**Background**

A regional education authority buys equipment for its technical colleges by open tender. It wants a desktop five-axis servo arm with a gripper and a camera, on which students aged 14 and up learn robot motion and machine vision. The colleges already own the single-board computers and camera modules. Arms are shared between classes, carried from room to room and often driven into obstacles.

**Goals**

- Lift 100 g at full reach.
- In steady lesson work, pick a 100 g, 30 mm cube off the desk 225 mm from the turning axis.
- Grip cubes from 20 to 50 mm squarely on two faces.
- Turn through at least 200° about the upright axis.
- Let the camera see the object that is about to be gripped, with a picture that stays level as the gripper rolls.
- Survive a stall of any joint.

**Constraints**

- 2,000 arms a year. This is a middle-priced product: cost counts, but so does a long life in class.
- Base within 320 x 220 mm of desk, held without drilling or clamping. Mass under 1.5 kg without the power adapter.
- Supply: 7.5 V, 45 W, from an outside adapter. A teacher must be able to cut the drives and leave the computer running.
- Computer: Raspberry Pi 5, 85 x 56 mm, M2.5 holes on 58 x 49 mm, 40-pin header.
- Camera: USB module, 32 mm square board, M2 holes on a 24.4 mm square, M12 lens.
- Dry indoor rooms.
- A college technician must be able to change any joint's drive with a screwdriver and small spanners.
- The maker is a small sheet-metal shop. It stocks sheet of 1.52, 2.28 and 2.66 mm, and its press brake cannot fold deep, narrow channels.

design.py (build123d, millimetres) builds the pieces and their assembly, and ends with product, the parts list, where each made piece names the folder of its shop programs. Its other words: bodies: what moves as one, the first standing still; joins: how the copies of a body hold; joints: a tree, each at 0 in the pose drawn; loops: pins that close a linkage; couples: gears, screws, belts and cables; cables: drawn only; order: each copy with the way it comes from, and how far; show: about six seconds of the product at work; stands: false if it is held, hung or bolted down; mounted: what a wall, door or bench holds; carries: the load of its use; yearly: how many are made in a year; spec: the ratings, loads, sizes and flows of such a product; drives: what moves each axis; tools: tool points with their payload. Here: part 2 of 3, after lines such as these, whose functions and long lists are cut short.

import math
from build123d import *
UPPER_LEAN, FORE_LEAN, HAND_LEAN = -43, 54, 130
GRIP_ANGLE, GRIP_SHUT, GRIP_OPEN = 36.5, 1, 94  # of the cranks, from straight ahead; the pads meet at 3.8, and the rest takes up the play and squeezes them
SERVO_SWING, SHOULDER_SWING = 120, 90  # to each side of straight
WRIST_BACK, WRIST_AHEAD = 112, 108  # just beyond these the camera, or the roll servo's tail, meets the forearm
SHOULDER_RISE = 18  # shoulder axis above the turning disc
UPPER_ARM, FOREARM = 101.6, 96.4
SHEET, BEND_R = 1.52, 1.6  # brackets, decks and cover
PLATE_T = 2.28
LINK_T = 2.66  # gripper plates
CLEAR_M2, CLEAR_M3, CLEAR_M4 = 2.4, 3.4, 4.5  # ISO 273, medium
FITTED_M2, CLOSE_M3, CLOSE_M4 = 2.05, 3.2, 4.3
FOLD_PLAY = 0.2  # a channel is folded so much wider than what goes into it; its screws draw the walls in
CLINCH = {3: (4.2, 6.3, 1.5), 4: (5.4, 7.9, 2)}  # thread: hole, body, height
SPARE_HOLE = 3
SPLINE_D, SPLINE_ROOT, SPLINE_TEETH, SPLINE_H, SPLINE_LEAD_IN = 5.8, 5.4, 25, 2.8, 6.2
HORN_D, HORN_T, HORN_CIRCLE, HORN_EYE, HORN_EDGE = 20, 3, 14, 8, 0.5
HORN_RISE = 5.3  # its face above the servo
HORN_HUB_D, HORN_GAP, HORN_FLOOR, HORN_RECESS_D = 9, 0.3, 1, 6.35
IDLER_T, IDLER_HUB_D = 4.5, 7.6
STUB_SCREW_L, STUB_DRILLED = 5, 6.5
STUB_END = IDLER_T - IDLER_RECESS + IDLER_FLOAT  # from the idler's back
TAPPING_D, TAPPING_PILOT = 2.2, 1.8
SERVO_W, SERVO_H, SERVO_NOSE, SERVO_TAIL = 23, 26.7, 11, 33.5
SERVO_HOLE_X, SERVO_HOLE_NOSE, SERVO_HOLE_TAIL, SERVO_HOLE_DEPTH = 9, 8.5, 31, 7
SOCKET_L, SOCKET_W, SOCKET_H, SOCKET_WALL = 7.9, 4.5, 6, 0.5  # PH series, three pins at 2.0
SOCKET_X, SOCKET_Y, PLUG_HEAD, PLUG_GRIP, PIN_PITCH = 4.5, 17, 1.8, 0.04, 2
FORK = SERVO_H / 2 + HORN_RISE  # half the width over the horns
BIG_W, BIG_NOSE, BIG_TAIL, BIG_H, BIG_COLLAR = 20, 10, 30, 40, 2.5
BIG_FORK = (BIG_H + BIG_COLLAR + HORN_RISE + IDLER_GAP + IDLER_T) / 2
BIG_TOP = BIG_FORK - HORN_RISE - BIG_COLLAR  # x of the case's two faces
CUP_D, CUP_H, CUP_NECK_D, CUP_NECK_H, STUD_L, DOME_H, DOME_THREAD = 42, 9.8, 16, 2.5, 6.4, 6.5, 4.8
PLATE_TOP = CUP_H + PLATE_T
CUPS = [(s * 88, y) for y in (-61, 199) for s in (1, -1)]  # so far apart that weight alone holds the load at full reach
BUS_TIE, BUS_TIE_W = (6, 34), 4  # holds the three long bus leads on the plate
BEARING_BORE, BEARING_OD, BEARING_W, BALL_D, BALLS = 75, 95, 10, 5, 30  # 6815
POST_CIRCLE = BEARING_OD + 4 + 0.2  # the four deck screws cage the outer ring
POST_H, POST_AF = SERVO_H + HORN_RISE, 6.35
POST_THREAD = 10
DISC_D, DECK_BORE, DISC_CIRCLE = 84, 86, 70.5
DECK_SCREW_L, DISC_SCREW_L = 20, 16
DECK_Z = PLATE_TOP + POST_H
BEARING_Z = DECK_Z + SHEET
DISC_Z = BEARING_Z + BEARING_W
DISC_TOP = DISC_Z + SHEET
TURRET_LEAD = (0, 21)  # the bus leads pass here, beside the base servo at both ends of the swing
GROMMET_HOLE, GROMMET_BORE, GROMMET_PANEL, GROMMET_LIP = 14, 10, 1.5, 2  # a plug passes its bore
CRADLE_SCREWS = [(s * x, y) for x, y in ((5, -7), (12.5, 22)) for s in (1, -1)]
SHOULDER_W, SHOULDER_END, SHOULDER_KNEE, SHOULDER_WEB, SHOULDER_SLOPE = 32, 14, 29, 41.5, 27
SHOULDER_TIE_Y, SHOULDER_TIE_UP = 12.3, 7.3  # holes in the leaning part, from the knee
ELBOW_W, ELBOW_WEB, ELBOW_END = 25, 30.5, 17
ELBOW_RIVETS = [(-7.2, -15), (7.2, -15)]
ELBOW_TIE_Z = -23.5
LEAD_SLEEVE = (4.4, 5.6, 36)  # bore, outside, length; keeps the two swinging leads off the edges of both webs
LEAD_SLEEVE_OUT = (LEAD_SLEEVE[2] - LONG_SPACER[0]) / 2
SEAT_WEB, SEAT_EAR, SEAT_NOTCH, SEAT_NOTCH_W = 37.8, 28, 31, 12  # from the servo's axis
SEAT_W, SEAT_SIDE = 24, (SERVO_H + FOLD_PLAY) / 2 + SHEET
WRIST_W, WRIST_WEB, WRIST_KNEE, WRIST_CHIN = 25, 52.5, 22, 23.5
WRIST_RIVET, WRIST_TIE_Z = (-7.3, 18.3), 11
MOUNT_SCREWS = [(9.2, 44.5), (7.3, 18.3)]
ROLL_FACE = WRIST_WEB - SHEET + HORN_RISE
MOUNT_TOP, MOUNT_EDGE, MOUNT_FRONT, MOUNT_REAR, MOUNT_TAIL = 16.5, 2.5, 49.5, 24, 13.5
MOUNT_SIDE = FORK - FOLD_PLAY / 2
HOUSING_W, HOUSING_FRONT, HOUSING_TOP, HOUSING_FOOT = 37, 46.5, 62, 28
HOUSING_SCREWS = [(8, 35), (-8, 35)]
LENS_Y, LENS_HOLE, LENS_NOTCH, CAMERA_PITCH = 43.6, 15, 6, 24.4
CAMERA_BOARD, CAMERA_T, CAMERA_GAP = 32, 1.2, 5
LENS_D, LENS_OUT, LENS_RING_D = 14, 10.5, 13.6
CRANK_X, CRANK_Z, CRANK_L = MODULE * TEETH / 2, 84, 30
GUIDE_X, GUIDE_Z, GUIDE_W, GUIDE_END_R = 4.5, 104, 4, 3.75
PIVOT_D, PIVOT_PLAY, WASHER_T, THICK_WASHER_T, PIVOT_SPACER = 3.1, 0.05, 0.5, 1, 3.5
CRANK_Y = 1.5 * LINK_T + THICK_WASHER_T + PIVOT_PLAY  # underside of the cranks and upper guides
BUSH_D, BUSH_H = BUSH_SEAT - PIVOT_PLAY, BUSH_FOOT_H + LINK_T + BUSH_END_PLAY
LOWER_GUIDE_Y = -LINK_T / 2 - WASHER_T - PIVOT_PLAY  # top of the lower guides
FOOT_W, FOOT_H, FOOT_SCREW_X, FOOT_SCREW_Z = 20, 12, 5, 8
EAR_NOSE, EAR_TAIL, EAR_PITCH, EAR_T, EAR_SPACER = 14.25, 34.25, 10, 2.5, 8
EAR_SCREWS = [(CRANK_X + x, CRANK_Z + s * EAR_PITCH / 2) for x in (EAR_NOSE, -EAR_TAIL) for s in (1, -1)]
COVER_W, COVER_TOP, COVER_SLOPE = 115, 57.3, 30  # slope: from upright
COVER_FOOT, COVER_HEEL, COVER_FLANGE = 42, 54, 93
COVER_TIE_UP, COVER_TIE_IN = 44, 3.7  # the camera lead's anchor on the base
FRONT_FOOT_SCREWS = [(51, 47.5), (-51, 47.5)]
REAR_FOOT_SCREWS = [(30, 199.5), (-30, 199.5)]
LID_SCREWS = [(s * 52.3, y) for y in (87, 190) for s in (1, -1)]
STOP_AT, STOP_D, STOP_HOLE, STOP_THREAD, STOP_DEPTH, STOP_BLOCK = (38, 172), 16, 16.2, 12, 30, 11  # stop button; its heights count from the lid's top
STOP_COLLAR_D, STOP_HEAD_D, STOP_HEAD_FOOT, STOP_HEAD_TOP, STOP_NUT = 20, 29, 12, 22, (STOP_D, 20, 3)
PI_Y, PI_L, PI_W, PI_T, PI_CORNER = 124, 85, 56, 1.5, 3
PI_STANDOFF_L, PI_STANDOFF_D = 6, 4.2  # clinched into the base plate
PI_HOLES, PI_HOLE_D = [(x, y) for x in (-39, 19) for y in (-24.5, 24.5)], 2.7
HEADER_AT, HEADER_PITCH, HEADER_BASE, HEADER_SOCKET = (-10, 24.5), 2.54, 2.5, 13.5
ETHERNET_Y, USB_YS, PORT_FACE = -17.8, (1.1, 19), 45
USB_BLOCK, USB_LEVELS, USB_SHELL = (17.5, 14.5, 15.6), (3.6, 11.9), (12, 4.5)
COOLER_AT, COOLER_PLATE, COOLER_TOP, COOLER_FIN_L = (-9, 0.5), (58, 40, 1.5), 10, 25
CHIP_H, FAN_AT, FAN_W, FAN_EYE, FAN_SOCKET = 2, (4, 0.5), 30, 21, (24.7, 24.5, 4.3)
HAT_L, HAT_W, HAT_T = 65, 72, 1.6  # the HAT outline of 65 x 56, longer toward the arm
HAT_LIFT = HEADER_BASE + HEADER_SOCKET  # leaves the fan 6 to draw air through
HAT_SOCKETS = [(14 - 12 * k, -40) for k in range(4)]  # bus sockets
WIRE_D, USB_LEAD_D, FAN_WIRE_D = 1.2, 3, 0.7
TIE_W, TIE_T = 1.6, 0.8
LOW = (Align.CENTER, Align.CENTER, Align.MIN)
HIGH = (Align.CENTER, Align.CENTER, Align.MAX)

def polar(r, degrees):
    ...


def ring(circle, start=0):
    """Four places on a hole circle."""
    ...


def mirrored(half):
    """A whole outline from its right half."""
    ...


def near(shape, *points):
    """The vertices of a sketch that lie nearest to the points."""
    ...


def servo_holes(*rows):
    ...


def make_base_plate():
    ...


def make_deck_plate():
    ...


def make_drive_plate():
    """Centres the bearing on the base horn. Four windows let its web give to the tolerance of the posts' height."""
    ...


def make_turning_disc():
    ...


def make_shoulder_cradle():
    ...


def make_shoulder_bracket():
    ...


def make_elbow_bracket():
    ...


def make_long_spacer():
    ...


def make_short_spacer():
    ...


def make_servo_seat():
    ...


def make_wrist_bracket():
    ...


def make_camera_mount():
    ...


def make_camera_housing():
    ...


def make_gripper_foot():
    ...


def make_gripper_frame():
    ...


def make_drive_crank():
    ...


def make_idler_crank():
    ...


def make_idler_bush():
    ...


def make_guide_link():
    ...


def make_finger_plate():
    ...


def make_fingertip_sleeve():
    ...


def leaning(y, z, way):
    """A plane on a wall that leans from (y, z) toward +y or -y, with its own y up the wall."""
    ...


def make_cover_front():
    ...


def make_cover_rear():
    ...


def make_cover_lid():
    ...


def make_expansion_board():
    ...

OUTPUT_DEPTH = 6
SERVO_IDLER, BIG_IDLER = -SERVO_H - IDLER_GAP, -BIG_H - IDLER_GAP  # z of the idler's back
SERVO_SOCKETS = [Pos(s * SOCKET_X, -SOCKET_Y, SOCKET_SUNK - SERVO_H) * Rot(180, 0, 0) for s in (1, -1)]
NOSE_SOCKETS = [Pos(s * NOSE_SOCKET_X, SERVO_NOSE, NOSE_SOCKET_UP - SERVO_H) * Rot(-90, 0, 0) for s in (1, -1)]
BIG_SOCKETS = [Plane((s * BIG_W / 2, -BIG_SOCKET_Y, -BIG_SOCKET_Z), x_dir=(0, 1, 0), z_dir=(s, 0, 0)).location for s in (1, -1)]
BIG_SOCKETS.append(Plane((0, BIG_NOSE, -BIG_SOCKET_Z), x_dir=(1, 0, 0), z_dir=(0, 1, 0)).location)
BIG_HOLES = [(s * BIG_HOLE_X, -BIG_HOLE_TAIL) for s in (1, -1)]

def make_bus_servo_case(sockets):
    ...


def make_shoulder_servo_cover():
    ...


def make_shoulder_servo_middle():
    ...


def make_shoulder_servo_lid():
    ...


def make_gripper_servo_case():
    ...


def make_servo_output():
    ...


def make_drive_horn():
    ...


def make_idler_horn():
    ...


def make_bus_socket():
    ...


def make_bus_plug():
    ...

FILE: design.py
# ================================================================ Bought: bearing, cups, camera, computer
BALL_CIRCLE = (BEARING_BORE + BEARING_OD) / 2


def bearing_ring(bore, outer):
    with BuildPart() as race:
        with BuildSketch(Plane.XZ) as section:
            with Locations(((bore + outer) / 4, BEARING_W / 2)):
                Rectangle((outer - bore) / 2, BEARING_W)
            chamfer(section.vertices(), 0.4)
            with Locations((BALL_CIRCLE / 2, BEARING_W / 2)):
                Circle(BALL_D * 0.51, mode=Mode.SUBTRACT)
        revolve(axis=Axis.Z)
    return race.part


def make_bearing_outer_ring():
    return bearing_ring(BALL_CIRCLE + 0.6 * BALL_D, BEARING_OD)


def make_bearing_inner_ring():
    return bearing_ring(BEARING_BORE, BALL_CIRCLE - 0.6 * BALL_D)


def make_bearing_balls():
    with BuildPart() as balls:
        with BuildSketch(Plane.XZ):  # the cage
            with Locations((BALL_CIRCLE / 2, BEARING_W / 2)):
                Rectangle(0.35 * BALL_D, 0.3 * BALL_D)
        revolve(axis=Axis.Z)
        with Locations((0, 0, BEARING_W / 2)), PolarLocations(BALL_CIRCLE / 2, BALLS):
            Sphere(BALL_D / 2)
    return balls.part


def make_suction_cup():
    neck = (CUP_NECK_D / 2, CUP_H - CUP_NECK_H)
    with BuildPart() as cup:
        with BuildSketch(Plane.XZ):
            with BuildLine():
                Polyline(neck, (neck[0], CUP_H), (2, CUP_H), (2, CUP_H - 3), (0, CUP_H - 3), (0, 3.6))
                RadiusArc((0, 3.6), (CUP_D / 2 - 1, 0), 70)
                Polyline((CUP_D / 2 - 1, 0), (CUP_D / 2, 0), (CUP_D / 2, 0.6))
                RadiusArc((CUP_D / 2, 0.6), neck, -70)
            make_face()
        revolve(axis=Axis.Z)
    return cup.part


def make_cup_stud():
    with BuildPart() as stud:
        with Locations((0, 0, CUP_H - 3)):
            Cylinder(2, STUD_L + 3, align=LOW)
    return stud.part


CAMERA_HOLES = [(s * CAMERA_PITCH / 2, t * CAMERA_PITCH / 2) for s in (1, -1) for t in (1, -1)]
LENS_FRONT = CAMERA_GAP + SHEET + LENS_OUT  # from the camera board
CAMERA_LEAD = (-9, -5, -CAMERA_T - 5)


def make_camera_board():
    with BuildPart() as board:
        with BuildSketch():
            RectangleRounded(CAMERA_BOARD, CAMERA_BOARD, 2)
        extrude(amount=-CAMERA_T)
        with Locations(*CAMERA_HOLES):
            Hole(CLEAR_M2 / 2)
        with Locations((*CAMERA_LEAD[:2], -CAMERA_T)):  # the lead's plug
            Box(8, 4.5, 5, align=HIGH)
        with Locations((3, 2, -CAMERA_T)):  # USB bridge
            Box(7, 7, 1, align=HIGH)
    return board.part


def make_camera_lens():  # M12 x 0.5 lens in its holder
    ring_z = CAMERA_GAP + SHEET
    with BuildPart() as lens:
        Box(15, 15, 3.5, align=LOW)
        with BuildSketch(Plane.XZ) as section:
            rim = [(LENS_D / 2, LENS_FRONT - 4), (LENS_D / 2, LENS_FRONT)]
            Polygon((0, 0), (LENS_RING_D / 2, 0), (LENS_RING_D / 2, ring_z + 3.5), (6, ring_z + 3.5), (6, ring_z + 4.5), (6.6, ring_z + 4.5), (6.6, ring_z + 5.5), (6, ring_z + 5.5),
                    (6, LENS_FRONT - 4), *rim, (5.3, LENS_FRONT), (5.3, LENS_FRONT - 1), (0, LENS_FRONT - 1), align=None)
            chamfer(near(section, *rim), 0.5)
        revolve(axis=Axis.Z)
        with Locations((0, 0, ring_z)), PolarLocations(LENS_RING_D / 2, 18):  # flutes of the lock ring
            Cylinder(0.55, 3.5, align=LOW, mode=Mode.SUBTRACT)
    return lens.part


def make_camera_glass():
    with BuildPart() as glass:
        with BuildSketch(Plane.XZ):
            with BuildLine():
                Polyline((0, LENS_FRONT + 0.4), (0, LENS_FRONT - 1), (5.25, LENS_FRONT - 1), (5.25, LENS_FRONT - 0.6))
                TangentArc((0, LENS_FRONT + 0.4), (5.25, LENS_FRONT - 0.6), tangent=(1, 0))
            make_face()
        revolve(axis=Axis.Z)
    return glass.part


def header_pins():
    return [(HEADER_AT[0] + (k - 9.5) * HEADER_PITCH, HEADER_AT[1] + s * HEADER_PITCH / 2) for k in range(20) for s in (-1, 1)]


def make_computer_board():
    with BuildPart() as board:
        with BuildSketch():
            RectangleRounded(PI_L, PI_W, PI_CORNER)
        extrude(amount=-PI_T)
        with Locations(*PI_HOLES):
            Hole(PI_HOLE_D / 2)
        with Locations((-PI_L / 2 + 5.5, 0, -PI_T)):  # memory card in its holder
            Box(14, 12, 1.4, align=HIGH)
    return board.part


def make_computer_ethernet_port():
    with BuildPart() as port:
        with Locations((PORT_FACE, ETHERNET_Y)):
            Box(21.3, 16, 13.5, align=(Align.MAX, Align.CENTER, Align.MIN))
        with BuildSketch(Plane.YZ.offset(PORT_FACE)):  # RJ45, latch down
            with Locations((ETHERNET_Y, 0)):
                Polygon(*mirrored([(3, 1.2), (3, 3.8), (6, 3.8), (6, 11.5)]), align=None)
        extrude(amount=-15, mode=Mode.SUBTRACT)
    return port.part


def make_computer_usb_ports():
    with BuildPart() as ports:
        Box(*USB_BLOCK, align=(Align.MAX, Align.CENTER, Align.MIN))
        with BuildSketch(Plane.YZ):
            with Locations(*[(0, z) for z in USB_LEVELS]):
                Rectangle(*USB_SHELL)  # USB type A
        extrude(amount=-9, mode=Mode.SUBTRACT)
        with Locations(*[(0, 0, z) for z in USB_LEVELS]):
            add(make_computer_usb_tongue(0), mode=Mode.SUBTRACT)
    return ports.part


def make_computer_usb_tongue(grip=PLUG_GRIP):
    with BuildPart() as tongue:
        with Locations((-13, 0, 0.9)):
            Box(12.4, 11 + grip, 1.8, align=(Align.MIN, Align.CENTER, Align.CENTER))
    return tongue.part


def make_computer_side_port():  # USB-C and micro HDMI
    with BuildPart() as port:
        with BuildSketch(Plane.XZ):
            with Locations((0, 1.6)):
                RectangleRounded(8, 3.2, 1)
        extrude(amount=-7.5)
        with BuildSketch(Plane.XZ):
            with Locations((0, 1.6)):
                RectangleRounded(7.2, 2.4, 0.7)
        extrude(amount=-6, mode=Mode.SUBTRACT)
    return port.part


def make_computer_header():
    with BuildPart() as header:
        with Locations(HEADER_AT):
            Box(20 * HEADER_PITCH, 2 * HEADER_PITCH, HEADER_BASE, align=LOW)
        with Locations(*header_pins()):
            Box(0.64, 0.64, HEADER_BASE + 6, align=LOW)
    return header.part


def make_computer_cooler():
    length, width, thick = COOLER_PLATE
    with BuildPart() as cooler:
        with Locations(COOLER_AT):
            Box(17, 17, CHIP_H, align=LOW)  # the processor under it
            with Locations((0, 0, CHIP_H)):
                Box(*COOLER_PLATE, align=LOW)
                with Locations(((COOLER_FIN_L - length) / 2, 0)), GridLocations(0, (width - 1) / 13, 1, 14):
                    Box(COOLER_FIN_L, 1, COOLER_TOP - CHIP_H, align=LOW)
    return cooler.part


def make_computer_fan():
    """A blower: it draws air from above and drives it through the fins."""
    floor = CHIP_H + COOLER_PLATE[2]
    with BuildPart() as fan:
        with BuildSketch(Plane.XY.offset(floor)), Locations(FAN_AT):
            RectangleRounded(FAN_W, FAN_W, 2)
        extrude(amount=COOLER_TOP - floor)
        with Locations((*FAN_AT, floor + 0.8)):
            Cylinder(FAN_EYE / 2, COOLER_TOP, align=LOW, mode=Mode.SUBTRACT)
            Box(FAN_W, FAN_W - 4, COOLER_TOP - floor - 1.6, align=(Align.MAX, Align.CENTER, Align.MIN), mode=Mode.SUBTRACT)
            Cylinder(6, COOLER_TOP - floor - 1.6, align=LOW)
    return fan.part


def make_computer_fan_socket():  # with the fan's plug in it
    with BuildPart() as socket:
        with Locations(FAN_SOCKET):
            Box(3, 6, FAN_SOCKET[2], align=HIGH)
    return socket.part


def make_header_socket():
    with BuildPart() as socket:
        with Locations(HEADER_AT):
            Box(20 * HEADER_PITCH, 2 * HEADER_PITCH, HEADER_SOCKET, align=HIGH)
        with Locations(*[(x, y, -HEADER_SOCKET) for x, y in header_pins()]):
            Box(0.64, 0.64, 6.5, align=LOW, mode=Mode.SUBTRACT)
    return socket.part


USB_PLUG_L = 30


def make_usb_plug_shell():
    with BuildPart() as shell:
        with Locations((0, 0, -9)):
            Box(USB_SHELL[0] + PLUG_GRIP, USB_SHELL[1], 12, align=LOW)
            with Locations((0, 0.9)):
                Box(11.2, 1.9, 8.6, align=LOW, mode=Mode.SUBTRACT)
    return shell.part


def make_usb_plug_grip():
    with BuildPart() as grip:
        for z, size in ((3, (15, 7.5, 2)), (19, (15, 7.5, 2)), (USB_PLUG_L - 3, (7, 6, 2.5)), (USB_PLUG_L, (5, 5, 2))):
            with BuildSketch(Plane.XY.offset(z)):
                RectangleRounded(*size)
        loft(ruled=True)
    return grip.part


def make_stop_button():
    """Its collar sits on the lid at z = 0; the contact block hangs below."""
    with BuildPart() as button:
        with BuildSketch(Plane.XZ) as section:
            rim = (STOP_HEAD_D / 2, STOP_HEAD_TOP)
            Polygon((0, -STOP_THREAD), (STOP_D / 2, -STOP_THREAD), (STOP_D / 2, 0), (STOP_COLLAR_D / 2, 0), (STOP_COLLAR_D / 2, STOP_HEAD_FOOT),
                    (STOP_HEAD_D / 2, STOP_HEAD_FOOT), rim, (0, STOP_HEAD_TOP), align=None)
            fillet(near(section, rim), 3)
        revolve(axis=Axis.Z)
        with Locations((0, 0, -STOP_THREAD)):
            Box(STOP_BLOCK, STOP_BLOCK, STOP_DEPTH - STOP_THREAD, align=HIGH)
    return button.part


def make_grommet():
    with BuildPart() as grommet:
        with Locations((0, 0, 0), (0, 0, -GROMMET_PANEL - GROMMET_LIP)):
            Cylinder(GROMMET_HOLE / 2 + GROMMET_LIP, GROMMET_LIP, align=LOW)
        fillet(grommet.edges(), 0.4 * GROMMET_LIP)
        Cylinder(GROMMET_HOLE / 2, GROMMET_PANEL, align=HIGH)
        Hole(GROMMET_BORE / 2)
        fillet(grommet.edges().filter_by(GeomType.CIRCLE).filter_by(lambda e: abs(e.radius - GROMMET_BORE / 2) < 0.01), 0.2 * GROMMET_LIP)
    return grommet.part


def make_cable_tie(lead, sheet):
    """Round a sheet, whose face is z = 0, and a lead that lies on it along x."""
    with BuildPart() as tie:
        with BuildSketch(Plane.YZ) as loop:
            with Locations((0, (lead - sheet) / 2)):
                Rectangle(lead + 2 * TIE_T, lead + sheet + 2 * TIE_T)
                fillet(loop.vertices(), TIE_T)
                Rectangle(lead, lead + sheet, mode=Mode.SUBTRACT)
        extrude(amount=TIE_W / 2, both=True)
        with Locations((0, 0, lead)):
            Box(3.2, 3.2, 2.6, align=LOW)
    return tie.part


def make_push_rivet():
    with BuildPart() as rivet:
        with BuildSketch(Plane.XZ):
            with BuildLine():
                shank = SPARE_HOLE / 2 - 0.05
                Polyline((0, 1.6), (0, -4.5), (1.2, -4.5), (shank + 0.35, -SHEET - 0.4), (shank, -SHEET), (shank, 0), (3.2, 0), (3.2, 0.4))
                TangentArc((0, 1.6), (3.2, 0.4), tangent=(1, 0))
            make_face()
        revolve(axis=Axis.Z)
    return rivet.part


# ================================================================ Bought: fasteners
PAN_HEADS = {2: (4, 1.6), TAPPING_D: (4.2, 1.8), 2.5: (5, 2.1), 3: (5.6, 2.4), 4: (8, 3.1)}
LOW_HEAD_M4 = (7, 2.6)  # JIS B 1111
CAMERA_STANDOFF, BOARD_STANDOFF = (2, 4, CAMERA_GAP, 3.5, 3), (2.5, 5, HAT_LIFT, 6, 6)  # thread, flats, length, tapped depth, stud
NUTS = {2: (4, 1.6), 3: (5.5, 2.4), 4: (7, 3.2)}


def make_screw(d, length, head=None):
    across, high = head or PAN_HEADS[d]
    with BuildPart() as screw:
        with BuildSketch(Plane.XZ):
            with BuildLine():
                rim = (across / 2, 0.45 * high)
                Polyline((0, high), (0, -length), (0.4 * d, -length), (d / 2, 0.1 * d - length), (d / 2, 0), (across / 2, 0), rim)
                TangentArc((0, high), rim, tangent=(1, 0))
            make_face()
        revolve(axis=Axis.Z)
        with Locations((0, 0, high)):
            for turn in (0, 90):  # cross recess
                Box(0.95 * d, 0.22 * d, 0.6 * high, rotation=(0, 0, turn), align=HIGH, mode=Mode.SUBTRACT)
    return screw.part


def make_nut(d, crown=0, dome=False):
    flats, high = NUTS[d]
    with BuildPart() as nut:
        with BuildSketch():
            RegularPolygon(flats / 2, 6, major_radius=False)
        extrude(amount=high)
        if crown:
            Cylinder(0.47 * flats, crown, align=LOW)
            fillet(nut.edges().sort_by(Axis.Z)[-1], 0.45 * flats if dome else 0.6)
        Cylinder(d / 2, DOME_THREAD if dome else max(high, crown), align=LOW, mode=Mode.SUBTRACT)
    return nut.part


def make_clinch_nut(d):
    shank, body, high = CLINCH[d]
    with BuildPart() as nut:
        Cylinder(body / 2, high, align=LOW)
        Cylinder(shank / 2, 0.9, align=HIGH)
        Hole(d / 2)
    return nut.part


def make_sleeve(bore, outside, length):
    with BuildPart() as sleeve:
        Cylinder(outside / 2, length, align=LOW)
        Hole(bore / 2)
    return sleeve.part


def make_standoff(d, flats, length, tapped_depth, stud=0):
    """Tapped at its top; at its foot tapped too, or with a stud."""
    with BuildPart() as standoff:
        with BuildSketch():
            RegularPolygon(flats / 2, 6, major_radius=False)
        extrude(amount=length)
        with Locations((0, 0, length)):
            Cylinder(d / 2, tapped_depth, align=HIGH, mode=Mode.SUBTRACT)
        if stud:
            Cylinder(d / 2, stud, align=HIGH)
        else:
            Cylinder(d / 2, tapped_depth, align=LOW, mode=Mode.SUBTRACT)
    return standoff.part


# ================================================================ Frames of the links and servos
WORLD = Location()
FLIP = Rot(180, 0, 0)
TURRET = Pos(0, 0, DISC_TOP)
UPPER = TURRET * Pos(0, 0, SHOULDER_RISE) * Rot(UPPER_LEAN, 0, 0)
ELBOW = UPPER * Pos(0, 0, UPPER_ARM)
FORE = ELBOW * Rot(FORE_LEAN - UPPER_LEAN, 0, 0)
FORE_END = FORE * Pos(0, 0, FOREARM)
WRIST = FORE_END * Rot(HAND_LEAN - FORE_LEAN, 0, 0)
ROLL = WRIST * Pos(0, 0, ROLL_FACE)


def side(frame, x, y=0, z=0):
    """A place on a cheek, looking outward."""
    return frame * Plane((x, y, z), x_dir=(0, 1, 0), z_dir=(math.copysign(1, x), 0, 0)).location


def level(x, z, y, turn=0):
    """A place in the gripper that looks up along its pivots, with its own x turned from straight ahead toward +x."""
    return WRIST * Plane((x, y, z), x_dir=(0, 0, 1), z_dir=(0, 1, 0)).location * Rot(0, 0, turn)


def tie_place(face, half_width, along):
    """At a sheet's edge, for a tie through the hole beside it. The face's x runs across the sheet, toward that edge."""
    return face * Pos(half_width - USB_LEAD_D / 2, along) * Rot(0, 0, 90)


def on(frame, points, z=0, down=False):
    return [frame * Pos(x, y, z) * (FLIP if down else WORLD) for x, y in points]


BASE_SERVO = Pos(0, 0, PLATE_TOP + SERVO_H)
BIG_SERVO = side(TURRET, BIG_TOP, 0, SHOULDER_RISE) * Rot(0, 0, 90)
ELBOW_SERVO = side(FORE, SERVO_H / 2) * Rot(0, 0, 180)
WRIST_SERVO = side(FORE_END, SERVO_H / 2)
ROLL_SERVO = WRIST * Pos(0, 0, WRIST_WEB - SHEET)
GRIP_SERVO = level(CRANK_X, CRANK_Z, CRANK_Y - HORN_RISE)
BUS_SERVOS = {"elbow servo": ELBOW_SERVO, "wrist servo": WRIST_SERVO, "roll servo": ROLL_SERVO}
HORNS = {"base horn": BASE_SERVO, "shoulder horn": side(UPPER, BIG_FORK - HORN_RISE), "elbow horn": side(ELBOW, SERVO_H / 2) * Rot(0, 0, 45),
         "wrist horn": side(WRIST, SERVO_H / 2) * Rot(0, 0, 45), "roll horn": ROLL_SERVO, "grip horn": GRIP_SERVO * Rot(0, 0, GRIP_ANGLE)}
IDLERS = {"shoulder": side(UPPER, -BIG_FORK) * Rot(0, 0, 45), "elbow": side(ELBOW, -FORK), "wrist": side(WRIST, -FORK)}
SEATS = {"elbow seat": FORE, "wrist seat": FORE_END * FLIP}
CAMERA = WRIST * Pos(0, LENS_Y, HOUSING_FRONT - SHEET - CAMERA_GAP)
PI = Pos(0, PI_Y, CUP_H + PI_STANDOFF_L + PI_T)
HAT = PI * Pos(0, 0, HAT_LIFT)
STOP = Pos(*STOP_AT, COVER_TOP + SHEET)
USB_PLUG = PI * Plane((PORT_FACE, USB_YS[0], USB_LEVELS[1]), x_dir=(0, 1, 0), z_dir=(1, 0, 0)).location
AHEAD, OUT = polar(CRANK_L, GRIP_ANGLE)  # a crank's reach
HANDS = {"right": 1, "left": -1}
TOP_Y = CRANK_Y + LINK_T


def knuckle(s, y):
    return level(s * (GUIDE_X + OUT), GUIDE_Z + AHEAD, y)


def heel(s, y):
    return level(s * (CRANK_X + OUT), CRANK_Z + AHEAD, y)


def guide_root(s, y, turn=0):
    return level(s * GUIDE_X, GUIDE_Z, y, turn)


def finger_place(s, y):
    """Of a finger's plate or sleeve; the right one lies turned over."""
    return WRIST * Plane((s * (GUIDE_X + OUT), y, GUIDE_Z + AHEAD), x_dir=(s, 0, 0), z_dir=(0, -s, 0)).location


def idler_axis(y, turn=0):
    return level(-CRANK_X, CRANK_Z, y, turn)


FRAME_PLACE = WRIST * Plane.XZ.offset(-LINK_T / 2).location
SOCKETS = {name: [servo * p for p in SERVO_SOCKETS] for name, servo in BUS_SERVOS.items()}
SOCKETS["base servo"] = [BASE_SERVO * p for p in NOSE_SOCKETS]
SOCKETS["shoulder servo"] = [BIG_SERVO * p for p in BIG_SOCKETS]
SOCKETS["board"] = on(HAT, HAT_SOCKETS, HAT_T + SOCKET_H)
CAMERA_TIES = {  # the shoulder bracket's cheek leans in, and the cover's wall leans back
    "wrist tie": tie_place(side(WRIST, -FORK - SHEET), WRIST_W / 2, -WRIST_TIE_Z),
    "elbow tie": tie_place(side(ELBOW, -FORK - SHEET), ELBOW_W / 2, -ELBOW_TIE_Z),
    "shoulder tie": tie_place(side(UPPER, -BIG_FORK - SHEET, 0, SHOULDER_KNEE) * Rot(SHOULDER_SLOPE, 0, 0), SHOULDER_W / 2, -SHOULDER_TIE_UP),
    "cover tie": tie_place(leaning(COVER_HEEL, PLATE_TOP, 1).offset(SHEET).location * Rot(0, 0, 180), COVER_W / 2, -COVER_TIE_UP)}
PLATE_TIE = Pos(*BUS_TIE, PLATE_TOP)

# Where the copies of each piece go, by the station at which they are fitted.
PLACES = {
    "Suction cup": {"cups": on(WORLD, CUPS)},
    "Cup stud": {"cups": on(WORLD, CUPS)},
    "Dome nut": {"cups": on(WORLD, CUPS, PLATE_TOP)},
    "Camera tie": {name: [tie] for name, tie in CAMERA_TIES.items()},
    "Push rivet": {"elbow rivets": [side(ELBOW, -FORK - SHEET, *eye) for eye in ELBOW_RIVETS], "wrist rivet": [side(WRIST, -FORK - SHEET, *WRIST_RIVET)]},
    "Turret grommet": {"drive plate": on(WORLD, [TURRET_LEAD], DECK_Z + SHEET), "disc": on(TURRET, [TURRET_LEAD])},
    "Post": {"posts": on(WORLD, ring(POST_CIRCLE, 45), PLATE_TOP)},
    "Post screw": {"posts": on(WORLD, ring(POST_CIRCLE, 45), CUP_H, down=True)},
    "Deck screw": {"deck": on(TURRET, ring(POST_CIRCLE, 45))},
    "Disc screw": {"disc": on(TURRET, ring(DISC_CIRCLE))},
    "Clinch nut M4": {"drive plate": on(WORLD, ring(DISC_CIRCLE), DECK_Z, down=True)},
    "Bus servo case": {name: [servo] for name, servo in BUS_SERVOS.items()},
    "Bus servo socket": {name: SOCKETS[name] for name in BUS_SERVOS},
    "Bus servo output": {name: [HORNS[name]] for name in ("elbow horn", "wrist horn", "roll horn")},
    "Base servo socket": {"base servo": SOCKETS["base servo"]},
    "Shoulder servo socket": {"shoulder servo": SOCKETS["shoulder servo"]},
    "Board socket": {"board": SOCKETS["board"]},
    "Bus plug": {**{name: places[:2] for name, places in SOCKETS.items()}, "board": SOCKETS["board"],
                 "elbow servo": SOCKETS["elbow servo"][1:]},
    "Drive horn": {name: [horn] for name, horn in HORNS.items()},
    "Spline screw": {name: [horn * Pos(0, 0, SPLINE_H + HORN_FLOOR)] for name, horn in HORNS.items()},
    "Idler horn": {name + " idler": [idler] for name, idler in IDLERS.items()},
    "Stub screw": {name + " stub": [idler * Pos(0, 0, STUB_END - IDLER_T)] for name, idler in IDLERS.items()},
    "Idler screw": {name + " idler": on(idler, ring(HORN_CIRCLE), SHEET) for name, idler in IDLERS.items()},
    "Horn screw M2": {name: on(HORNS[name], ring(HORN_CIRCLE, 45), HORN_RISE + SHEET) for name in ("elbow horn", "wrist horn")},
    "Horn screw M3": {**{name: on(HORNS[name], ring(HORN_CIRCLE), HORN_RISE + SHEET) for name in ("base horn", "shoulder horn")},
                      "roll horn": on(ROLL, ring(HORN_CIRCLE)[1::2], SHEET),
                      "camera mount": [side(WRIST, s * (FORK + SHEET), y, z) for s in (1, -1) for y, z in MOUNT_SCREWS],
                      "camera housing": [level(x, z, MOUNT_TOP - SHEET) * FLIP for x, z in HOUSING_SCREWS]},
    "Crank screw": {"grip horn": on(HORNS["grip horn"], ring(HORN_CIRCLE)[::2], HORN_RISE + LINK_T)},
    "Base servo screw": {"base servo": on(WORLD, servo_holes(), CUP_H, down=True)},
    "Shoulder servo screw": {"shoulder servo": on(BIG_SERVO, BIG_HOLES, SHEET) + on(BIG_SERVO, BIG_HOLES, -BIG_H - FOLD_PLAY - SHEET, down=True)},
    "Case screw": {**{name: on(BUS_SERVOS[name], servo_holes(-SERVO_HOLE_TAIL), SEAT_SIDE - SERVO_H / 2) + on(BUS_SERVOS[name], servo_holes(-SERVO_HOLE_TAIL), -SEAT_SIDE - SERVO_H / 2, down=True)
                      + on(BUS_SERVOS[name], servo_holes(SERVO_HOLE_NOSE)) for name in ("elbow servo", "wrist servo")},
                   "roll servo": on(ROLL_SERVO, servo_holes(), SHEET), "base servo": on(BASE_SERVO, servo_holes())},
    "Cradle screw": {"cradle": on(TURRET, CRADLE_SCREWS, SHEET)},
    "Cradle nut": {"cradle": on(TURRET, CRADLE_SCREWS, -SHEET, down=True)},
    "Servo seat": {name: [seat] for name, seat in SEATS.items()},
    "Spacer screw": {"shoulder web": on(UPPER, ring(HORN_CIRCLE, 45), SHOULDER_WEB - SHEET, down=True),
                     "elbow web": on(ELBOW, ring(HORN_CIRCLE, 45), SHEET - ELBOW_WEB),
                     **{name: on(seat, ring(HORN_CIRCLE, 45), SEAT_WEB - SHEET, down=True) for name, seat in SEATS.items()}},
    "Clinch nut M3": {"camera mount": [side(WRIST, s * (MOUNT_SIDE - SHEET), y, z) * FLIP for s in (1, -1) for y, z in MOUNT_SCREWS],
                      "camera housing": [level(x, z, MOUNT_TOP + SHEET) for x, z in HOUSING_SCREWS],
                      "base plate": on(WORLD, FRONT_FOOT_SCREWS, CUP_H, down=True),
                      "cover front": on(WORLD, LID_SCREWS[:2], COVER_TOP - SHEET, down=True),
                      "cover rear": on(WORLD, LID_SCREWS[2:], COVER_TOP - SHEET, down=True) + on(WORLD, REAR_FOOT_SCREWS, PLATE_TOP + SHEET)},
    "Camera spacer": {"camera": on(CAMERA, CAMERA_HOLES)},
    "Camera screw": {"camera": on(CAMERA, CAMERA_HOLES, CAMERA_GAP + SHEET)},
    "Camera nut": {"camera": on(CAMERA, CAMERA_HOLES, -CAMERA_T, down=True)},
    "Gripper foot": {"feet": [ROLL, ROLL * Rot(0, 0, 180)]},
    "Foot screw": {"feet": [level(s * FOOT_SCREW_X, ROLL_FACE + FOOT_SCREW_Z, LINK_T / 2 + SHEET) for s in (1, -1)]},
    "Foot nut": {"feet": [level(s * FOOT_SCREW_X, ROLL_FACE + FOOT_SCREW_Z, -LINK_T / 2 - SHEET) * FLIP for s in (1, -1)]},
    "Ear spacer": {"ears": [level(x, z, -LINK_T / 2) * FLIP for x, z in EAR_SCREWS]},
    "Ear screw": {"ears": [level(x, z, -LINK_T / 2 - EAR_SPACER - EAR_T) * FLIP for x, z in EAR_SCREWS]},
    "Black screw": {"ears": [level(x, z, LINK_T / 2) for x, z in EAR_SCREWS],
                    "cover front": on(WORLD, FRONT_FOOT_SCREWS, PLATE_TOP + SHEET), "cover rear": on(WORLD, REAR_FOOT_SCREWS, CUP_H, down=True),
                    "lid": on(WORLD, LID_SCREWS, COVER_TOP + SHEET)},
    "Guide link": {f"{hand} {which}": [guide_root(s, y, s * GRIP_ANGLE)] for hand, s in HANDS.items() for which, y in (("lower guide", LOWER_GUIDE_Y - LINK_T), ("upper guide", CRANK_Y))},
    "Finger plate": {f"{hand} {which}": [finger_place(s, y + s * LINK_T / 2)] for hand, s in HANDS.items() for which, y in (("lower plate", 0), ("upper plate", LINK_T))},
    "Fingertip sleeve": {hand + " finger": [finger_place(s, LINK_T / 2)] for hand, s in HANDS.items()},
    "Pivot screw": {"idler pivot": [idler_axis(-LINK_T / 2) * FLIP],
                    **{hand + " heel": [heel(s, TOP_Y)] for hand, s in HANDS.items()}},
    "Guide screw": {hand + " guide": [guide_root(s, TOP_Y), knuckle(s, TOP_Y)] for hand, s in HANDS.items()},
    "Pivot nut": {"idler pivot": [idler_axis(LINK_T / 2 + BUSH_H + WASHER_T)],
                  **{hand + " heel": [heel(s, -LINK_T / 2 - PIVOT_PLAY) * FLIP] for hand, s in HANDS.items()},
                  **{hand + " guide": [place(s, LOWER_GUIDE_Y - LINK_T) * FLIP for place in (guide_root, knuckle)] for hand, s in HANDS.items()}},
    "Bush washer": {"idler pivot": [idler_axis(LINK_T / 2 + BUSH_H)]},
    "Pivot spacer": {hand + " guide": [guide_root(s, CRANK_Y - PIVOT_SPACER)] for hand, s in HANDS.items()},
    "Thick washer": {f"{hand} {which}": [place(s, CRANK_Y - THICK_WASHER_T)] for hand, s in HANDS.items() for which, place in (("heel", heel), ("guide", knuckle))},
    "Pivot washer": {hand + " lower guide": [guide_root(s, LOWER_GUIDE_Y), knuckle(s, LOWER_GUIDE_Y)] for hand, s in HANDS.items()},
    "Computer USB ports": {"computer": on(PI, [(PORT_FACE, y) for y in USB_YS])},
    "Computer USB tongue": {"computer": [PI * Pos(PORT_FACE, y, z) for y in USB_YS for z in USB_LEVELS]},
    "Computer side port": {"computer": on(PI, [(x, -PI_W / 2 - 1) for x in (-31.3, -16.7, -3.3)])},
    "Computer standoff": {"base plate": on(PI, PI_HOLES, -PI_T - PI_STANDOFF_L)},
    "Board standoff": {"computer": on(PI, PI_HOLES)},
    "Board screw": {"board": on(HAT, PI_HOLES, HAT_T)},
}


def every(piece, shape):
    return [place * shape for places in PLACES[piece].values() for place in places]


if __name__ == "__main__":
    deck_plate, output, socket, horn_screw = make_deck_plate(), make_servo_output(), make_bus_socket(), make_screw(3, 5)
    assembly = Compound(children=[
        Pos(0, 0, CUP_H) * make_base_plate(),  # Base plate-1
        *every("Suction cup", make_suction_cup()),  # Suction cup
        *every("Cup stud", make_cup_stud()),  # Cup stud
        *every("Dome nut", make_nut(4, DOME_H, dome=True)),  # Dome nut
        *every("Post", make_standoff(4, POST_AF, POST_H, POST_THREAD)),  # Post
        *every("Post screw", make_screw(4, 10)),  # Post screw
        Pos(0, 0, DECK_Z) * deck_plate,  # Deck plate-1
        Pos(0, 0, DISC_Z) * deck_plate,  # Deck plate-2
        *every("Deck screw", make_screw(4, DECK_SCREW_L, LOW_HEAD_M4)),  # Deck screw
        Pos(0, 0, BEARING_Z) * make_bearing_outer_ring(),  # Bearing outer ring-1
        Pos(0, 0, BEARING_Z) * make_bearing_balls(),  # Bearing balls-1
        Pos(0, 0, BEARING_Z) * make_bearing_inner_ring(),  # Bearing inner ring-1
        Pos(0, 0, DECK_Z) * make_drive_plate(),  # Drive plate-1
        *every("Clinch nut M4", make_clinch_nut(4)),  # Clinch nut M4
        Pos(0, 0, DISC_Z) * make_turning_disc(),  # Turning disc-1
        *every("Disc screw", make_screw(4, DISC_SCREW_L, LOW_HEAD_M4)),  # Disc screw
        TURRET * make_shoulder_cradle(),  # Shoulder cradle-1
        PLATE_TIE * make_cable_tie(BUS_TIE_W, PLATE_T),  # Cable tie-1
        *every("Turret grommet", make_grommet()),  # Turret grommet
        *every("Cradle screw", make_screw(2, 6)),  # Cradle screw
        *every("Cradle nut", make_nut(2)),  # Cradle nut
        BASE_SERVO * make_bus_servo_case(NOSE_SOCKETS),  # Base servo case-1
        *every("Base servo socket", socket),  # Base servo socket
        BASE_SERVO * output,  # Base servo output-1
        *every("Bus servo case", make_bus_servo_case(SERVO_SOCKETS)),  # Bus servo case
        *every("Bus servo socket", socket),  # Bus servo socket

        *every("Bus servo output", output),  # Bus servo output
        BIG_SERVO * make_shoulder_servo_cover(),  # Shoulder servo cover-1
        BIG_SERVO * make_shoulder_servo_middle(),  # Shoulder servo middle-1
        BIG_SERVO * make_shoulder_servo_lid(),  # Shoulder servo lid-1
        *every("Shoulder servo socket", socket),  # Shoulder servo socket
        HORNS["shoulder horn"] * output,  # Shoulder servo output-1
        GRIP_SERVO * make_gripper_servo_case(),  # Gripper servo case-1
        HORNS["grip horn"] * output,  # Gripper servo output-1
        *every("Bus plug", make_bus_plug()),  # Bus plug
        *every("Base servo screw", make_screw(2, 8)),  # Base servo screw
        *every("Shoulder servo screw", make_screw(2, 8)),  # Shoulder servo screw
        *every("Case screw", make_screw(2, 6)),  # Case screw
        *every("Drive horn", make_drive_horn()),  # Drive horn
        *every("Spline screw", make_screw(3, 6)),  # Spline screw
        *every("Horn screw M2", make_screw(2, 5)),  # Horn screw M2
        *every("Horn screw M3", horn_screw),  # Horn screw M3
        *every("Idler horn", make_idler_horn()),  # Idler horn
        *every("Stub screw", make_screw(2, STUB_SCREW_L, (6.4, 1.2))),  # Stub screw
        *every("Idler screw", make_screw(TAPPING_D, 6)),  # Idler screw
        UPPER * make_shoulder_bracket(),  # Shoulder bracket-1
        UPPER * Pos(0, 0, SHOULDER_WEB) * make_long_spacer(),  # Long spacer-1
        UPPER * Pos(0, 0, SHOULDER_WEB - LEAD_SLEEVE_OUT) * make_sleeve(*LEAD_SLEEVE),  # Lead sleeve-1
        ELBOW * make_elbow_bracket(),  # Elbow bracket-1
        *every("Push rivet", make_push_rivet()),  # Push rivet
        *every("Servo seat", make_servo_seat()),  # Servo seat
        FORE * Pos(0, 0, SEAT_WEB) * make_short_spacer(),  # Short spacer-1
        *every("Spacer screw", make_screw(TAPPING_D, 9.5)),  # Spacer screw
        WRIST * make_wrist_bracket(),  # Wrist bracket-1
        *every("Camera tie", make_cable_tie(USB_LEAD_D, SHEET)),  # Camera tie
        WRIST * make_camera_mount(),  # Camera mount-1
        WRIST * make_camera_housing(),  # Camera housing-1
        *every("Clinch nut M3", make_clinch_nut(3)),  # Clinch nut M3
        CAMERA * make_camera_board(),  # Camera board-1
        CAMERA * make_camera_lens(),  # Camera lens-1
        CAMERA * make_camera_glass(),  # Camera glass-1
        *every("Camera spacer", make_standoff(*CAMERA_STANDOFF)),  # Camera spacer
        *every("Camera screw", make_screw(2, 4)),  # Camera screw
        *every("Camera nut", make_nut(2)),  # Camera nut
        *every("Gripper foot", make_gripper_foot()),  # Gripper foot
        *every("Foot screw", make_screw(3, 12)),  # Foot screw
        *every("Foot nut", make_nut(3, 4)),  # Foot nut
        FRAME_PLACE * make_gripper_frame(),  # Gripper frame-1
        *every("Ear spacer", make_sleeve(3, 6, EAR_SPACER)),  # Ear spacer
        *every("Ear screw", make_screw(3, 6)),  # Ear screw
        *every("Black screw", make_screw(3, 6)),  # Black screw
        level(CRANK_X, CRANK_Z, TOP_Y, GRIP_ANGLE) * FLIP * make_drive_crank(),  # Drive crank-1
        *every("Crank screw", make_screw(3, 6)),  # Crank screw
        idler_axis(CRANK_Y, -GRIP_ANGLE) * make_idler_crank(),  # Idler crank-1
        idler_axis(LINK_T / 2) * make_idler_bush(),  # Idler bush-1
        *every("Bush washer", make_sleeve(CLOSE_M3, 7, WASHER_T)),  # Bush washer
        *every("Guide link", make_guide_link()),  # Guide link
        *every("Finger plate", make_finger_plate()),  # Finger plate
        *every("Fingertip sleeve", make_fingertip_sleeve()),  # Fingertip sleeve
        *every("Pivot screw", make_screw(3, 16)),  # Pivot screw
        *every("Guide screw", make_screw(3, 18)),  # Guide screw
        *every("Pivot nut", make_nut(3, 4)),  # Pivot nut
        *every("Pivot spacer", make_sleeve(CLOSE_M3, 6, PIVOT_SPACER)),  # Pivot spacer
        *every("Thick washer", make_sleeve(CLOSE_M3, 7, THICK_WASHER_T)),  # Thick washer
        *every("Pivot washer", make_sleeve(CLOSE_M3, 7, WASHER_T)),  # Pivot washer
        PI * make_computer_board(),  # Computer board-1
        PI * make_computer_ethernet_port(),  # Computer Ethernet port-1
        *every("Computer USB ports", make_computer_usb_ports()),  # Computer USB ports
        *every("Computer USB tongue", make_computer_usb_tongue()),  # Computer USB tongue
        *every("Computer side port", make_computer_side_port()),  # Computer side port
        PI * make_computer_header(),  # Computer header-1
        PI * make_computer_cooler(),  # Computer cooler-1
        PI * make_computer_fan(),  # Computer fan-1
        PI * make_computer_fan_socket(),  # Computer fan socket-1
        *every("Computer standoff", make_sleeve(2.5, PI_STANDOFF_D, PI_STANDOFF_L)),  # Computer standoff
        *every("Board standoff", make_standoff(*BOARD_STANDOFF)),  # Board standoff
        HAT * make_expansion_board(),  # Expansion board-1
        HAT * make_header_socket(),  # Header socket-1
        *every("Board socket", socket),  # Board socket
        *every("Board screw", make_screw(2.5, 6)),  # Board screw
        USB_PLUG * make_usb_plug_shell(),  # USB plug shell-1
        USB_PLUG * make_usb_plug_grip(),  # USB plug grip-1
        make_cover_front(),  # Cover front-1
        make_cover_rear(),  # Cover rear-1
        Pos(0, 0, COVER_TOP) * make_cover_lid(),  # Cover lid-1
        STOP * make_stop_button(),  # Stop button-1
        STOP * Pos(0, 0, -SHEET) * FLIP * make_sleeve(*STOP_NUT),  # Stop button nut-1
    ])


# ================================================================ Product
def fitted(piece, *stations):
    """Names and places of a piece's copies at these stations."""
    all_copies = [(station, place) for station, places in PLACES[piece].items() for place in places]
    return [(f"{piece}-{k}", place) for k, (station, place) in enumerate(all_copies, 1) if station in stations]


def names(piece, *stations):
    return [name for name, _ in fitted(piece, *stations)]


def at(*stations):
    """All copies at these stations."""
    return [name for piece in PLACES for name in names(piece, *stations)]


def point(frame, x=0, y=0, z=0):
    return [round(v, 4) for v in (frame * Pos(x, y, z)).position]


def way(frame, x=0, y=0, z=1):
    return [round(v, 6) for v in ((frame * Pos(x, y, z)).position - frame.position).normalized()]


def made(name, material, finish, **more):
    return {name: {"folder": name.lower().replace(" ", "_"), "material": material, "finish": finish, **more}}


def tapped(d, pitch, places, start, end):
    return [{"male": False, "d": d, "pitch": pitch, "from": [x, y, start], "to": [x, y, end]} for x, y in places]


def threaded(d, pitch, start, end):
    return [{"male": True, "d": d, "pitch": pitch, "from": [0, 0, start], "to": [0, 0, end]}]


def standoff_threads(pitch, d, flats, length, tapped_depth, stud):
    return tapped(d, pitch, [(0, 0)], length, length - tapped_depth) + threaded(d, pitch, 0, -stud)


def unit(name, **parts):
    """The parts of one bought unit: material, finish, grams and perhaps threads."""
    return {piece.replace("_", " "): {"bought": name, **dict(zip(("material", "finish", "grams", "threads"), facts))} for piece, facts in parts.items()}


ALLOY, HARD_ALLOY, BUSH_MATERIAL = "aluminium 5052-H32", "aluminium 6061-T6", "stainless steel 303"
BLUE, BLACK, STEEL = "#0aa0e6 anodised", "black anodised", "nickel"
OUTPUT = ("steel", "brass", 1.5, tapped(3, 0.5, [(0, 0)], SPLINE_H, SPLINE_H - OUTPUT_DEPTH - 1))
BUS_CASE = ("PA66, glass-filled", "black plastic", 41, tapped(2, 0.4, servo_holes(), 0, -SERVO_HOLE_DEPTH) + tapped(2, 0.4, servo_holes(), -SERVO_H, SERVO_HOLE_DEPTH - SERVO_H)
            + tapped(2, 0.4, [(0, 0)], SERVO_IDLER - STUB_END, SERVO_IDLER - STUB_END + STUB_DRILLED))
PIECES = {
    **made("Base plate", ALLOY, BLACK),
    **made("Drive plate", HARD_ALLOY, "plain aluminium"),
    **made("Idler bush", BUSH_MATERIAL, "stainless steel"),
    **{k: v for name in ("Deck plate", "Turning disc", "Shoulder cradle", "Shoulder bracket", "Elbow bracket", "Servo seat", "Wrist bracket") for k, v in made(name, ALLOY, BLUE).items()},
    **{k: v for name in ("Camera mount", "Gripper foot", "Gripper frame", "Guide link", "Finger plate", "Cover front", "Cover rear", "Cover lid")
       for k, v in made(name, ALLOY, BLACK).items()},
    **made("Camera housing", ALLOY, "black paint"),
    **made("Long spacer", "PA6-GF30", "black plastic"),
    **made("Short spacer", "PA6-GF30", "black plastic"),
    **{k: v for name in ("Drive crank", "Idler crank") for k, v in made(name, HARD_ALLOY, BLACK).items()},
    **made("Expansion board", "FR4", "black plastic"),
    # A servo is its case and its output; motor, gears, bearings, potentiometer and board are inside it
    **unit("serial bus servo LX-15D, 6 to 8.4 V, 1.7 N m, 1.8 A at stall, 240 deg, four metal spur stages 275:1, potentiometer and driver board",
           Bus_servo_case=BUS_CASE, Bus_servo_socket=("PA66", "white plastic", 0.2), Bus_servo_output=OUTPUT),
    **unit("serial bus servo with end sockets, 6 to 8.4 V, 1.7 N m, 1.8 A at stall, 240 deg, four metal spur stages 275:1, potentiometer and driver board",
           Base_servo_case=BUS_CASE, Base_servo_socket=("PA66", "white plastic", 0.2), Base_servo_output=OUTPUT),
    **unit("serial bus servo LX-225, 6 to 8.4 V, 2.45 N m, 2.8 A at stall, 240 deg, four metal spur stages 310:1, potentiometer and driver board",
           Shoulder_servo_cover=("PA66, glass-filled", "black plastic", 22, tapped(2, 0.4, BIG_HOLES, 0, -SERVO_HOLE_DEPTH)),
           Shoulder_servo_middle=("aluminium", BLUE, 32),
           Shoulder_servo_lid=("PA66, glass-filled", "black plastic", 7, tapped(2, 0.4, BIG_HOLES, -BIG_H, SERVO_HOLE_DEPTH - BIG_H)
                               + tapped(2, 0.4, [(0, 0)], BIG_IDLER - STUB_END, BIG_IDLER - STUB_END + STUB_DRILLED)),
           Shoulder_servo_socket=("PA66", "white plastic", 0.2), Shoulder_servo_output=OUTPUT),
    **unit("serial bus servo, standard case with ears and lead, 6 to 8.4 V, 1.5 N m, 0.9 A at stall, 240 deg, metal spur gears 275:1",
           Gripper_servo_case=("PA66, glass-filled", "black plastic", 52), Gripper_servo_output=OUTPUT),
    **unit("servo horn, 25-tooth spline, 20 mm disc, four M3 and four M2 on a 14 circle, supplied with the servo",
           Drive_horn=("aluminium", BLACK, 2.3, tapped(3, 0.5, ring(HORN_CIRCLE), HORN_RISE, HORN_RISE - HORN_T) + tapped(2, 0.4, ring(HORN_CIRCLE, 45), HORN_RISE, HORN_RISE - HORN_T))),
    **unit("idler horn, 20 mm disc, four pilot holes on a 14 circle, supplied with the servo", Idler_horn=("acetal (POM)", "black plastic", 1.7)),
    **unit("dip-moulded vinyl end cap, 70 Shore A, 7 bore, 17 long, stretched over the tip", Fingertip_sleeve=("vinyl rubber (soft PVC)", "black plastic", 0.8)),
    **unit("thin section ball bearing 6815, 75 x 95 x 10, 12.5 kN",
           Bearing_outer_ring=("bearing steel", "ground steel", 66), Bearing_inner_ring=("bearing steel", "ground steel", 58), Bearing_balls=("bearing steel", "ground steel", 18)),
    **unit("suction cup 42 mm with M4 stud", Suction_cup=("soft PVC", "clear", 4),
           Cup_stud=("steel", STEEL, 1, threaded(4, 0.7, CUP_H, CUP_H + STUD_L))),
    **unit("USB camera module 640 x 480, 5 V 0.2 A, M12 wide-angle lens",
           Camera_board=("FR4", "black plastic", 5), Camera_lens=("PC", "black plastic", 5), Camera_glass=("glass", "#2a2320 plastic", 0.3)),
    **unit("Raspberry Pi 5 single-board computer, 5 V 3 A, with memory card",
           Computer_board=("FR4", "#1f7a3d plastic", 24), Computer_Ethernet_port=("steel", STEEL, 5), Computer_USB_ports=("steel", STEEL, 5), Computer_USB_tongue=("PBT", "#1c62c8 plastic", 0.2),
           Computer_side_port=("steel", STEEL, 0.6), Computer_header=("PBT", "black plastic", 3), Computer_fan_socket=("PA66", "white plastic", 0.1)),
    **unit("Raspberry Pi Active Cooler: heat sink with blower fan 5 V 0.4 W, 1.85 m3/h",
           Computer_cooler=("aluminium", "plain aluminium", 18), Computer_fan=("PBT", "black plastic", 6)),
    **unit("USB-A plug, moulded on the camera's lead", USB_plug_shell=("steel", STEEL, 1.5), USB_plug_grip=("PVC", "black plastic", 3)),
    **unit("pin socket 2 x 20, 2.54 mm pitch, 13.5 mm high, 3 A", Header_socket=("PBT", "black plastic", 4)),
    **unit("PH 2.0 socket, 3 pins", Board_socket=("PA66", "white plastic", 0.2)),
    **unit("latching stop button for a 16 mm hole, red 29 mm head, turned to release, one normally closed contact",
           Stop_button=("PA66", "#c81e1e plastic", 15, threaded(STOP_D, 1, 0, -STOP_THREAD)),
           Stop_button_nut=("PA66", "black plastic", 1, tapped(STOP_D, 1, [(0, 0)], 0, STOP_NUT[2]))),
    **unit("PH 2.0 plug, 3 contacts, crimped on its lead", Bus_plug=("PA66", "white plastic", 0.2)),
    **unit("rubber grommet for a 14 mm hole, 14 x 10, 1.5 mm panel", Turret_grommet=("rubber", "black rubber", 1.06)),
    **unit("heat-shrink sleeve 3:1, 12 mm, 36 long, shrunk on the leads", Lead_sleeve=("polyolefin", "black rubber", 0.4)),
    **unit("cable tie 1.6 x 70", Cable_tie=("nylon", "black plastic", 0.1)),
    **unit("cable tie 1.6 x 60", Camera_tie=("nylon", "black plastic", 0.1)),
    **unit("push rivet R3045 for a 3 mm hole, nylon", Push_rivet=("nylon", "white plastic", 0.07)),
    **unit(f"flange-head screw M2 x {STUB_SCREW_L}", Stub_screw=("steel", STEEL, 0.3, threaded(2, 0.4, 0, -STUB_SCREW_L))),
    **unit(f"cross pan head screw JIS B 1111 M4 x {DECK_SCREW_L}", Deck_screw=("steel", STEEL, 2.2, threaded(4, 0.7, 0, -DECK_SCREW_L))),
    **unit(f"cross pan head screw JIS B 1111 M4 x {DISC_SCREW_L}", Disc_screw=("steel", STEEL, 1.9, threaded(4, 0.7, 0, -DISC_SCREW_L))),
    **unit("low dome nut M4, 7 across flats", Dome_nut=("steel", STEEL, 1.1, tapped(4, 0.7, [(0, 0)], 0, DOME_THREAD))),
    **unit(f"hexagon standoff M4 x {POST_H:g}, female-female, {POST_AF} across flats, brass",
           Post=("brass", "brass", 7.4, tapped(4, 0.7, [(0, 0)], 0, POST_THREAD) + tapped(4, 0.7, [(0, 0)], POST_H, POST_H - POST_THREAD))),
    **unit("male-female hexagon standoff M2 x 5 + 3, 4 across flats, brass", Camera_spacer=("brass", "brass", 0.57, standoff_threads(0.4, *CAMERA_STANDOFF))),
    **unit("aluminium round spacer M3 x 3.5, plain, outside 6", Pivot_spacer=("aluminium", "plain aluminium", 0.19)),
    **unit("plastic washer M3, 3.2 x 7 x 1, nylon", Thick_washer=("nylon", "black plastic", 0.04)),
    **unit("aluminium round spacer M3 x 8, threaded, outside 6", Ear_spacer=("aluminium", BLACK, 0.48, tapped(3, 0.5, [(0, 0)], 0, EAR_SPACER))),
    **unit("male-female hexagon standoff M2.5 x 16 + 6, 5 across flats, brass", Board_standoff=("brass", "brass", 2.9, standoff_threads(0.45, *BOARD_STANDOFF))),
    **{name: {"bought": size, "finish": STEEL} for name, size in {
        "Post screw": "ISO7045 M4x10", "Clinch nut M4": "CLINCH M4", "Clinch nut M3": "CLINCH M3",
        "Cradle screw": "ISO7045 M2x6", "Cradle nut": "ISO4032 M2", "Base servo screw": "ISO7045 M2x8", "Spline screw": "ISO7045 M3x6", "Horn screw M2": "ISO7045 M2x5",
        "Horn screw M3": "ISO7045 M3x5", "Idler screw": "TAPPING 2.2x6", "Camera screw": "ISO7045 M2x4", "Camera nut": "ISO4032 M2",
        "Ear screw": "ISO7045 M3x6", "Crank screw": "ISO7045 M3x6", "Pivot screw": "ISO7045 M3x16", "Guide screw": "ISO7045 M3x18", "Pivot nut": "ISO10511 M3", "Board screw": "ISO7045 M2.5x6",
        "Shoulder servo screw": "ISO7045 M2x8", "Bush washer": "ISO7089 M3", "Computer standoff": f"STANDOFF M2.5x{PI_STANDOFF_L}"}.items()},
    **{name: {"bought": size, "finish": "blackened steel"} for name, size in {
        "Case screw": "ISO7045 M2x6", "Spacer screw": "TAPPING 2.2x9.5", "Black screw": "ISO7045 M3x6", "Foot screw": "ISO7045 M3x12", "Foot nut": "ISO10511 M3"}.items()},
    "Pivot washer": {"bought": "NYLON M3", "finish": "black plastic"},
}

SHOULDER_SERVO = ["Shoulder servo cover-1", "Shoulder servo middle-1", "Shoulder servo lid-1"]
CAMERA_UNIT = ["Camera board-1", "Camera lens-1", "Camera glass-1"]
BODIES = {
    "base": ["Base plate-1"],
    "turret": ["Base servo output-1", "Drive plate-1", "Bearing inner ring-1", "Turning disc-1", "Shoulder cradle-1", *SHOULDER_SERVO,
               *at("base horn", "drive plate", "disc", "cradle", "shoulder servo", "shoulder stub")],
    "upper arm": ["Shoulder servo output-1", "Shoulder bracket-1", "Long spacer-1", "Lead sleeve-1", "Elbow bracket-1",
                  *at("shoulder horn", "shoulder idler", "shoulder web", "shoulder tie", "elbow web", "elbow horn", "elbow idler", "elbow rivets", "elbow tie")],
    "forearm": ["Short spacer-1", *at("elbow servo", "elbow stub", "elbow seat", "wrist seat", "wrist servo", "wrist stub")],
    "wrist": ["Wrist bracket-1", "Camera mount-1", "Camera housing-1", *CAMERA_UNIT, *at("wrist horn", "wrist idler", "wrist rivet", "wrist tie", "roll servo", "camera mount", "camera housing", "camera")],
    "hand": ["Gripper frame-1", "Gripper servo case-1", "Idler bush-1", *at("roll horn", "feet", "ears", "idler pivot")],
    "right crank": ["Drive crank-1", "Gripper servo output-1", *at("grip horn", "right heel")],
    "left crank": ["Idler crank-1", *at("left heel")],
    **{hand + " guide": at(hand + " guide", hand + " lower guide", hand + " upper guide") for hand in HANDS},
    **{hand + " finger": at(hand + " finger", hand + " lower plate", hand + " upper plate") for hand in HANDS},
}


def hinge(name, fixed, moves, frame, axis=(0, 0, 1), **more):
    return {"name": name, "type": "hinge", "on": fixed, "moves": moves, "at": point(frame), "axis": way(frame, *axis), **more}


def about(pose, back=SERVO_SWING, ahead=SERVO_SWING):
    """A range of so many degrees to each side of straight, counted from the pose."""
    return [-back - pose, ahead - pose]


ACROSS = (1, 0, 0)
GRIP_RANGE = [GRIP_SHUT - GRIP_ANGLE, GRIP_OPEN - GRIP_ANGLE]
JOINTS = [
    hinge("base", "base", "turret", TURRET, range=about(0)),
    hinge("shoulder", "turret", "upper arm", UPPER, ACROSS, range=about(UPPER_LEAN, SHOULDER_SWING, SHOULDER_SWING)),
    hinge("elbow", "upper arm", "forearm", FORE, ACROSS, range=about(FORE_LEAN - UPPER_LEAN)),
    hinge("wrist", "forearm", "wrist", WRIST, ACROSS, range=about(HAND_LEAN - FORE_LEAN, WRIST_BACK, WRIST_AHEAD)),
    hinge("roll", "wrist", "hand", ROLL, range=about(0)),
    hinge("grip", "hand", "right crank", GRIP_SERVO, range=GRIP_RANGE),
    hinge("left crank", "hand", "left crank", idler_axis(CRANK_Y)),
    *[hinge(hand + " guide", "hand", hand + " guide", guide_root(s, 0)) for hand, s in HANDS.items()],
    *[hinge(hand + " finger", hand + " crank", hand + " finger", heel(s, 0)) for hand, s in HANDS.items()],
]

JOINS = [
    *[[nut, "Drive plate-1", "press"] for nut in names("Clinch nut M4", "drive plate")],
    *[[nut, station.capitalize() + "-1", "press"] for station in PLACES["Clinch nut M3"] for nut in names("Clinch nut M3", station)],
    *[[standoff, "Base plate-1", "press"] for standoff in names("Computer standoff", "base plate")],
    ["USB plug shell-1", "Computer USB ports-1", "press"],
    *[[plug, socket, "press"] for station in SOCKETS for plug, place in fitted("Bus plug", station)
      for piece in ("Base servo socket", "Bus servo socket", "Shoulder servo socket", "Board socket") for socket, seat in fitted(piece, station) if seat is place],
    *[[socket, "Expansion board-1", "solder"] for socket in ["Header socket-1", *names("Board socket", "board")]],
    *[[part, "Computer board-1", "solder"] for part in ["Computer Ethernet port-1", "Computer header-1", "Computer fan socket-1", *names("Computer USB ports", "computer"), *names("Computer side port", "computer")]],
    *[[tongue, f"Computer USB ports-{k // 2 + 1}", "press"] for k, tongue in enumerate(names("Computer USB tongue", "computer"))],
    ["Computer cooler-1", "Computer board-1", "glue"],
    ["Camera glass-1", "Camera lens-1", "glue"],
    *[[socket, case, "press"] for station, piece, case in (("base servo", "Base servo socket", "Base servo case-1"), ("shoulder servo", "Shoulder servo socket", "Shoulder servo lid-1"),
                                                           *[(name, "Bus servo socket", *names("Bus servo case", name)) for name in BUS_SERVOS]) for socket in names(piece, station)],
    ["Cable tie-1", "Base plate-1", "tie"],
    *[[tie, sheet, "tie"] for tie, sheet in zip(names("Camera tie", *CAMERA_TIES), ("Wrist bracket-1", "Elbow bracket-1", "Shoulder bracket-1", "Cover front-1"))],
    *[[rivet, sheet, "snap"] for station, sheet in (("elbow rivets", "Elbow bracket-1"), ("wrist rivet", "Wrist bracket-1")) for rivet in names("Push rivet", station)],
]


# ---- Order of assembly
def put(copies, frame=WORLD, toward=(0, 0, 1), travel=40):
    return {"put": [copies] if isinstance(copies, str) else copies, "from": way(frame, *toward), "travel": travel}


def fit(piece, *stations, travel=25):
    """Steps that bring copies in along their own axes, those that point the same way together."""
    ways = {}
    for name, place in fitted(piece, *stations):
        ways.setdefault(tuple(round(v, 4) + 0.0 for v in way(place)), []).append((name, place))
    return [put([name for name, _ in some], some[0][1], travel=travel) for some in ways.values()]


def bus_servo(joint):
    return [*names("Bus servo case", joint + " servo"), *names("Bus servo socket", joint + " servo"), *names("Bus servo output", joint + " horn")]
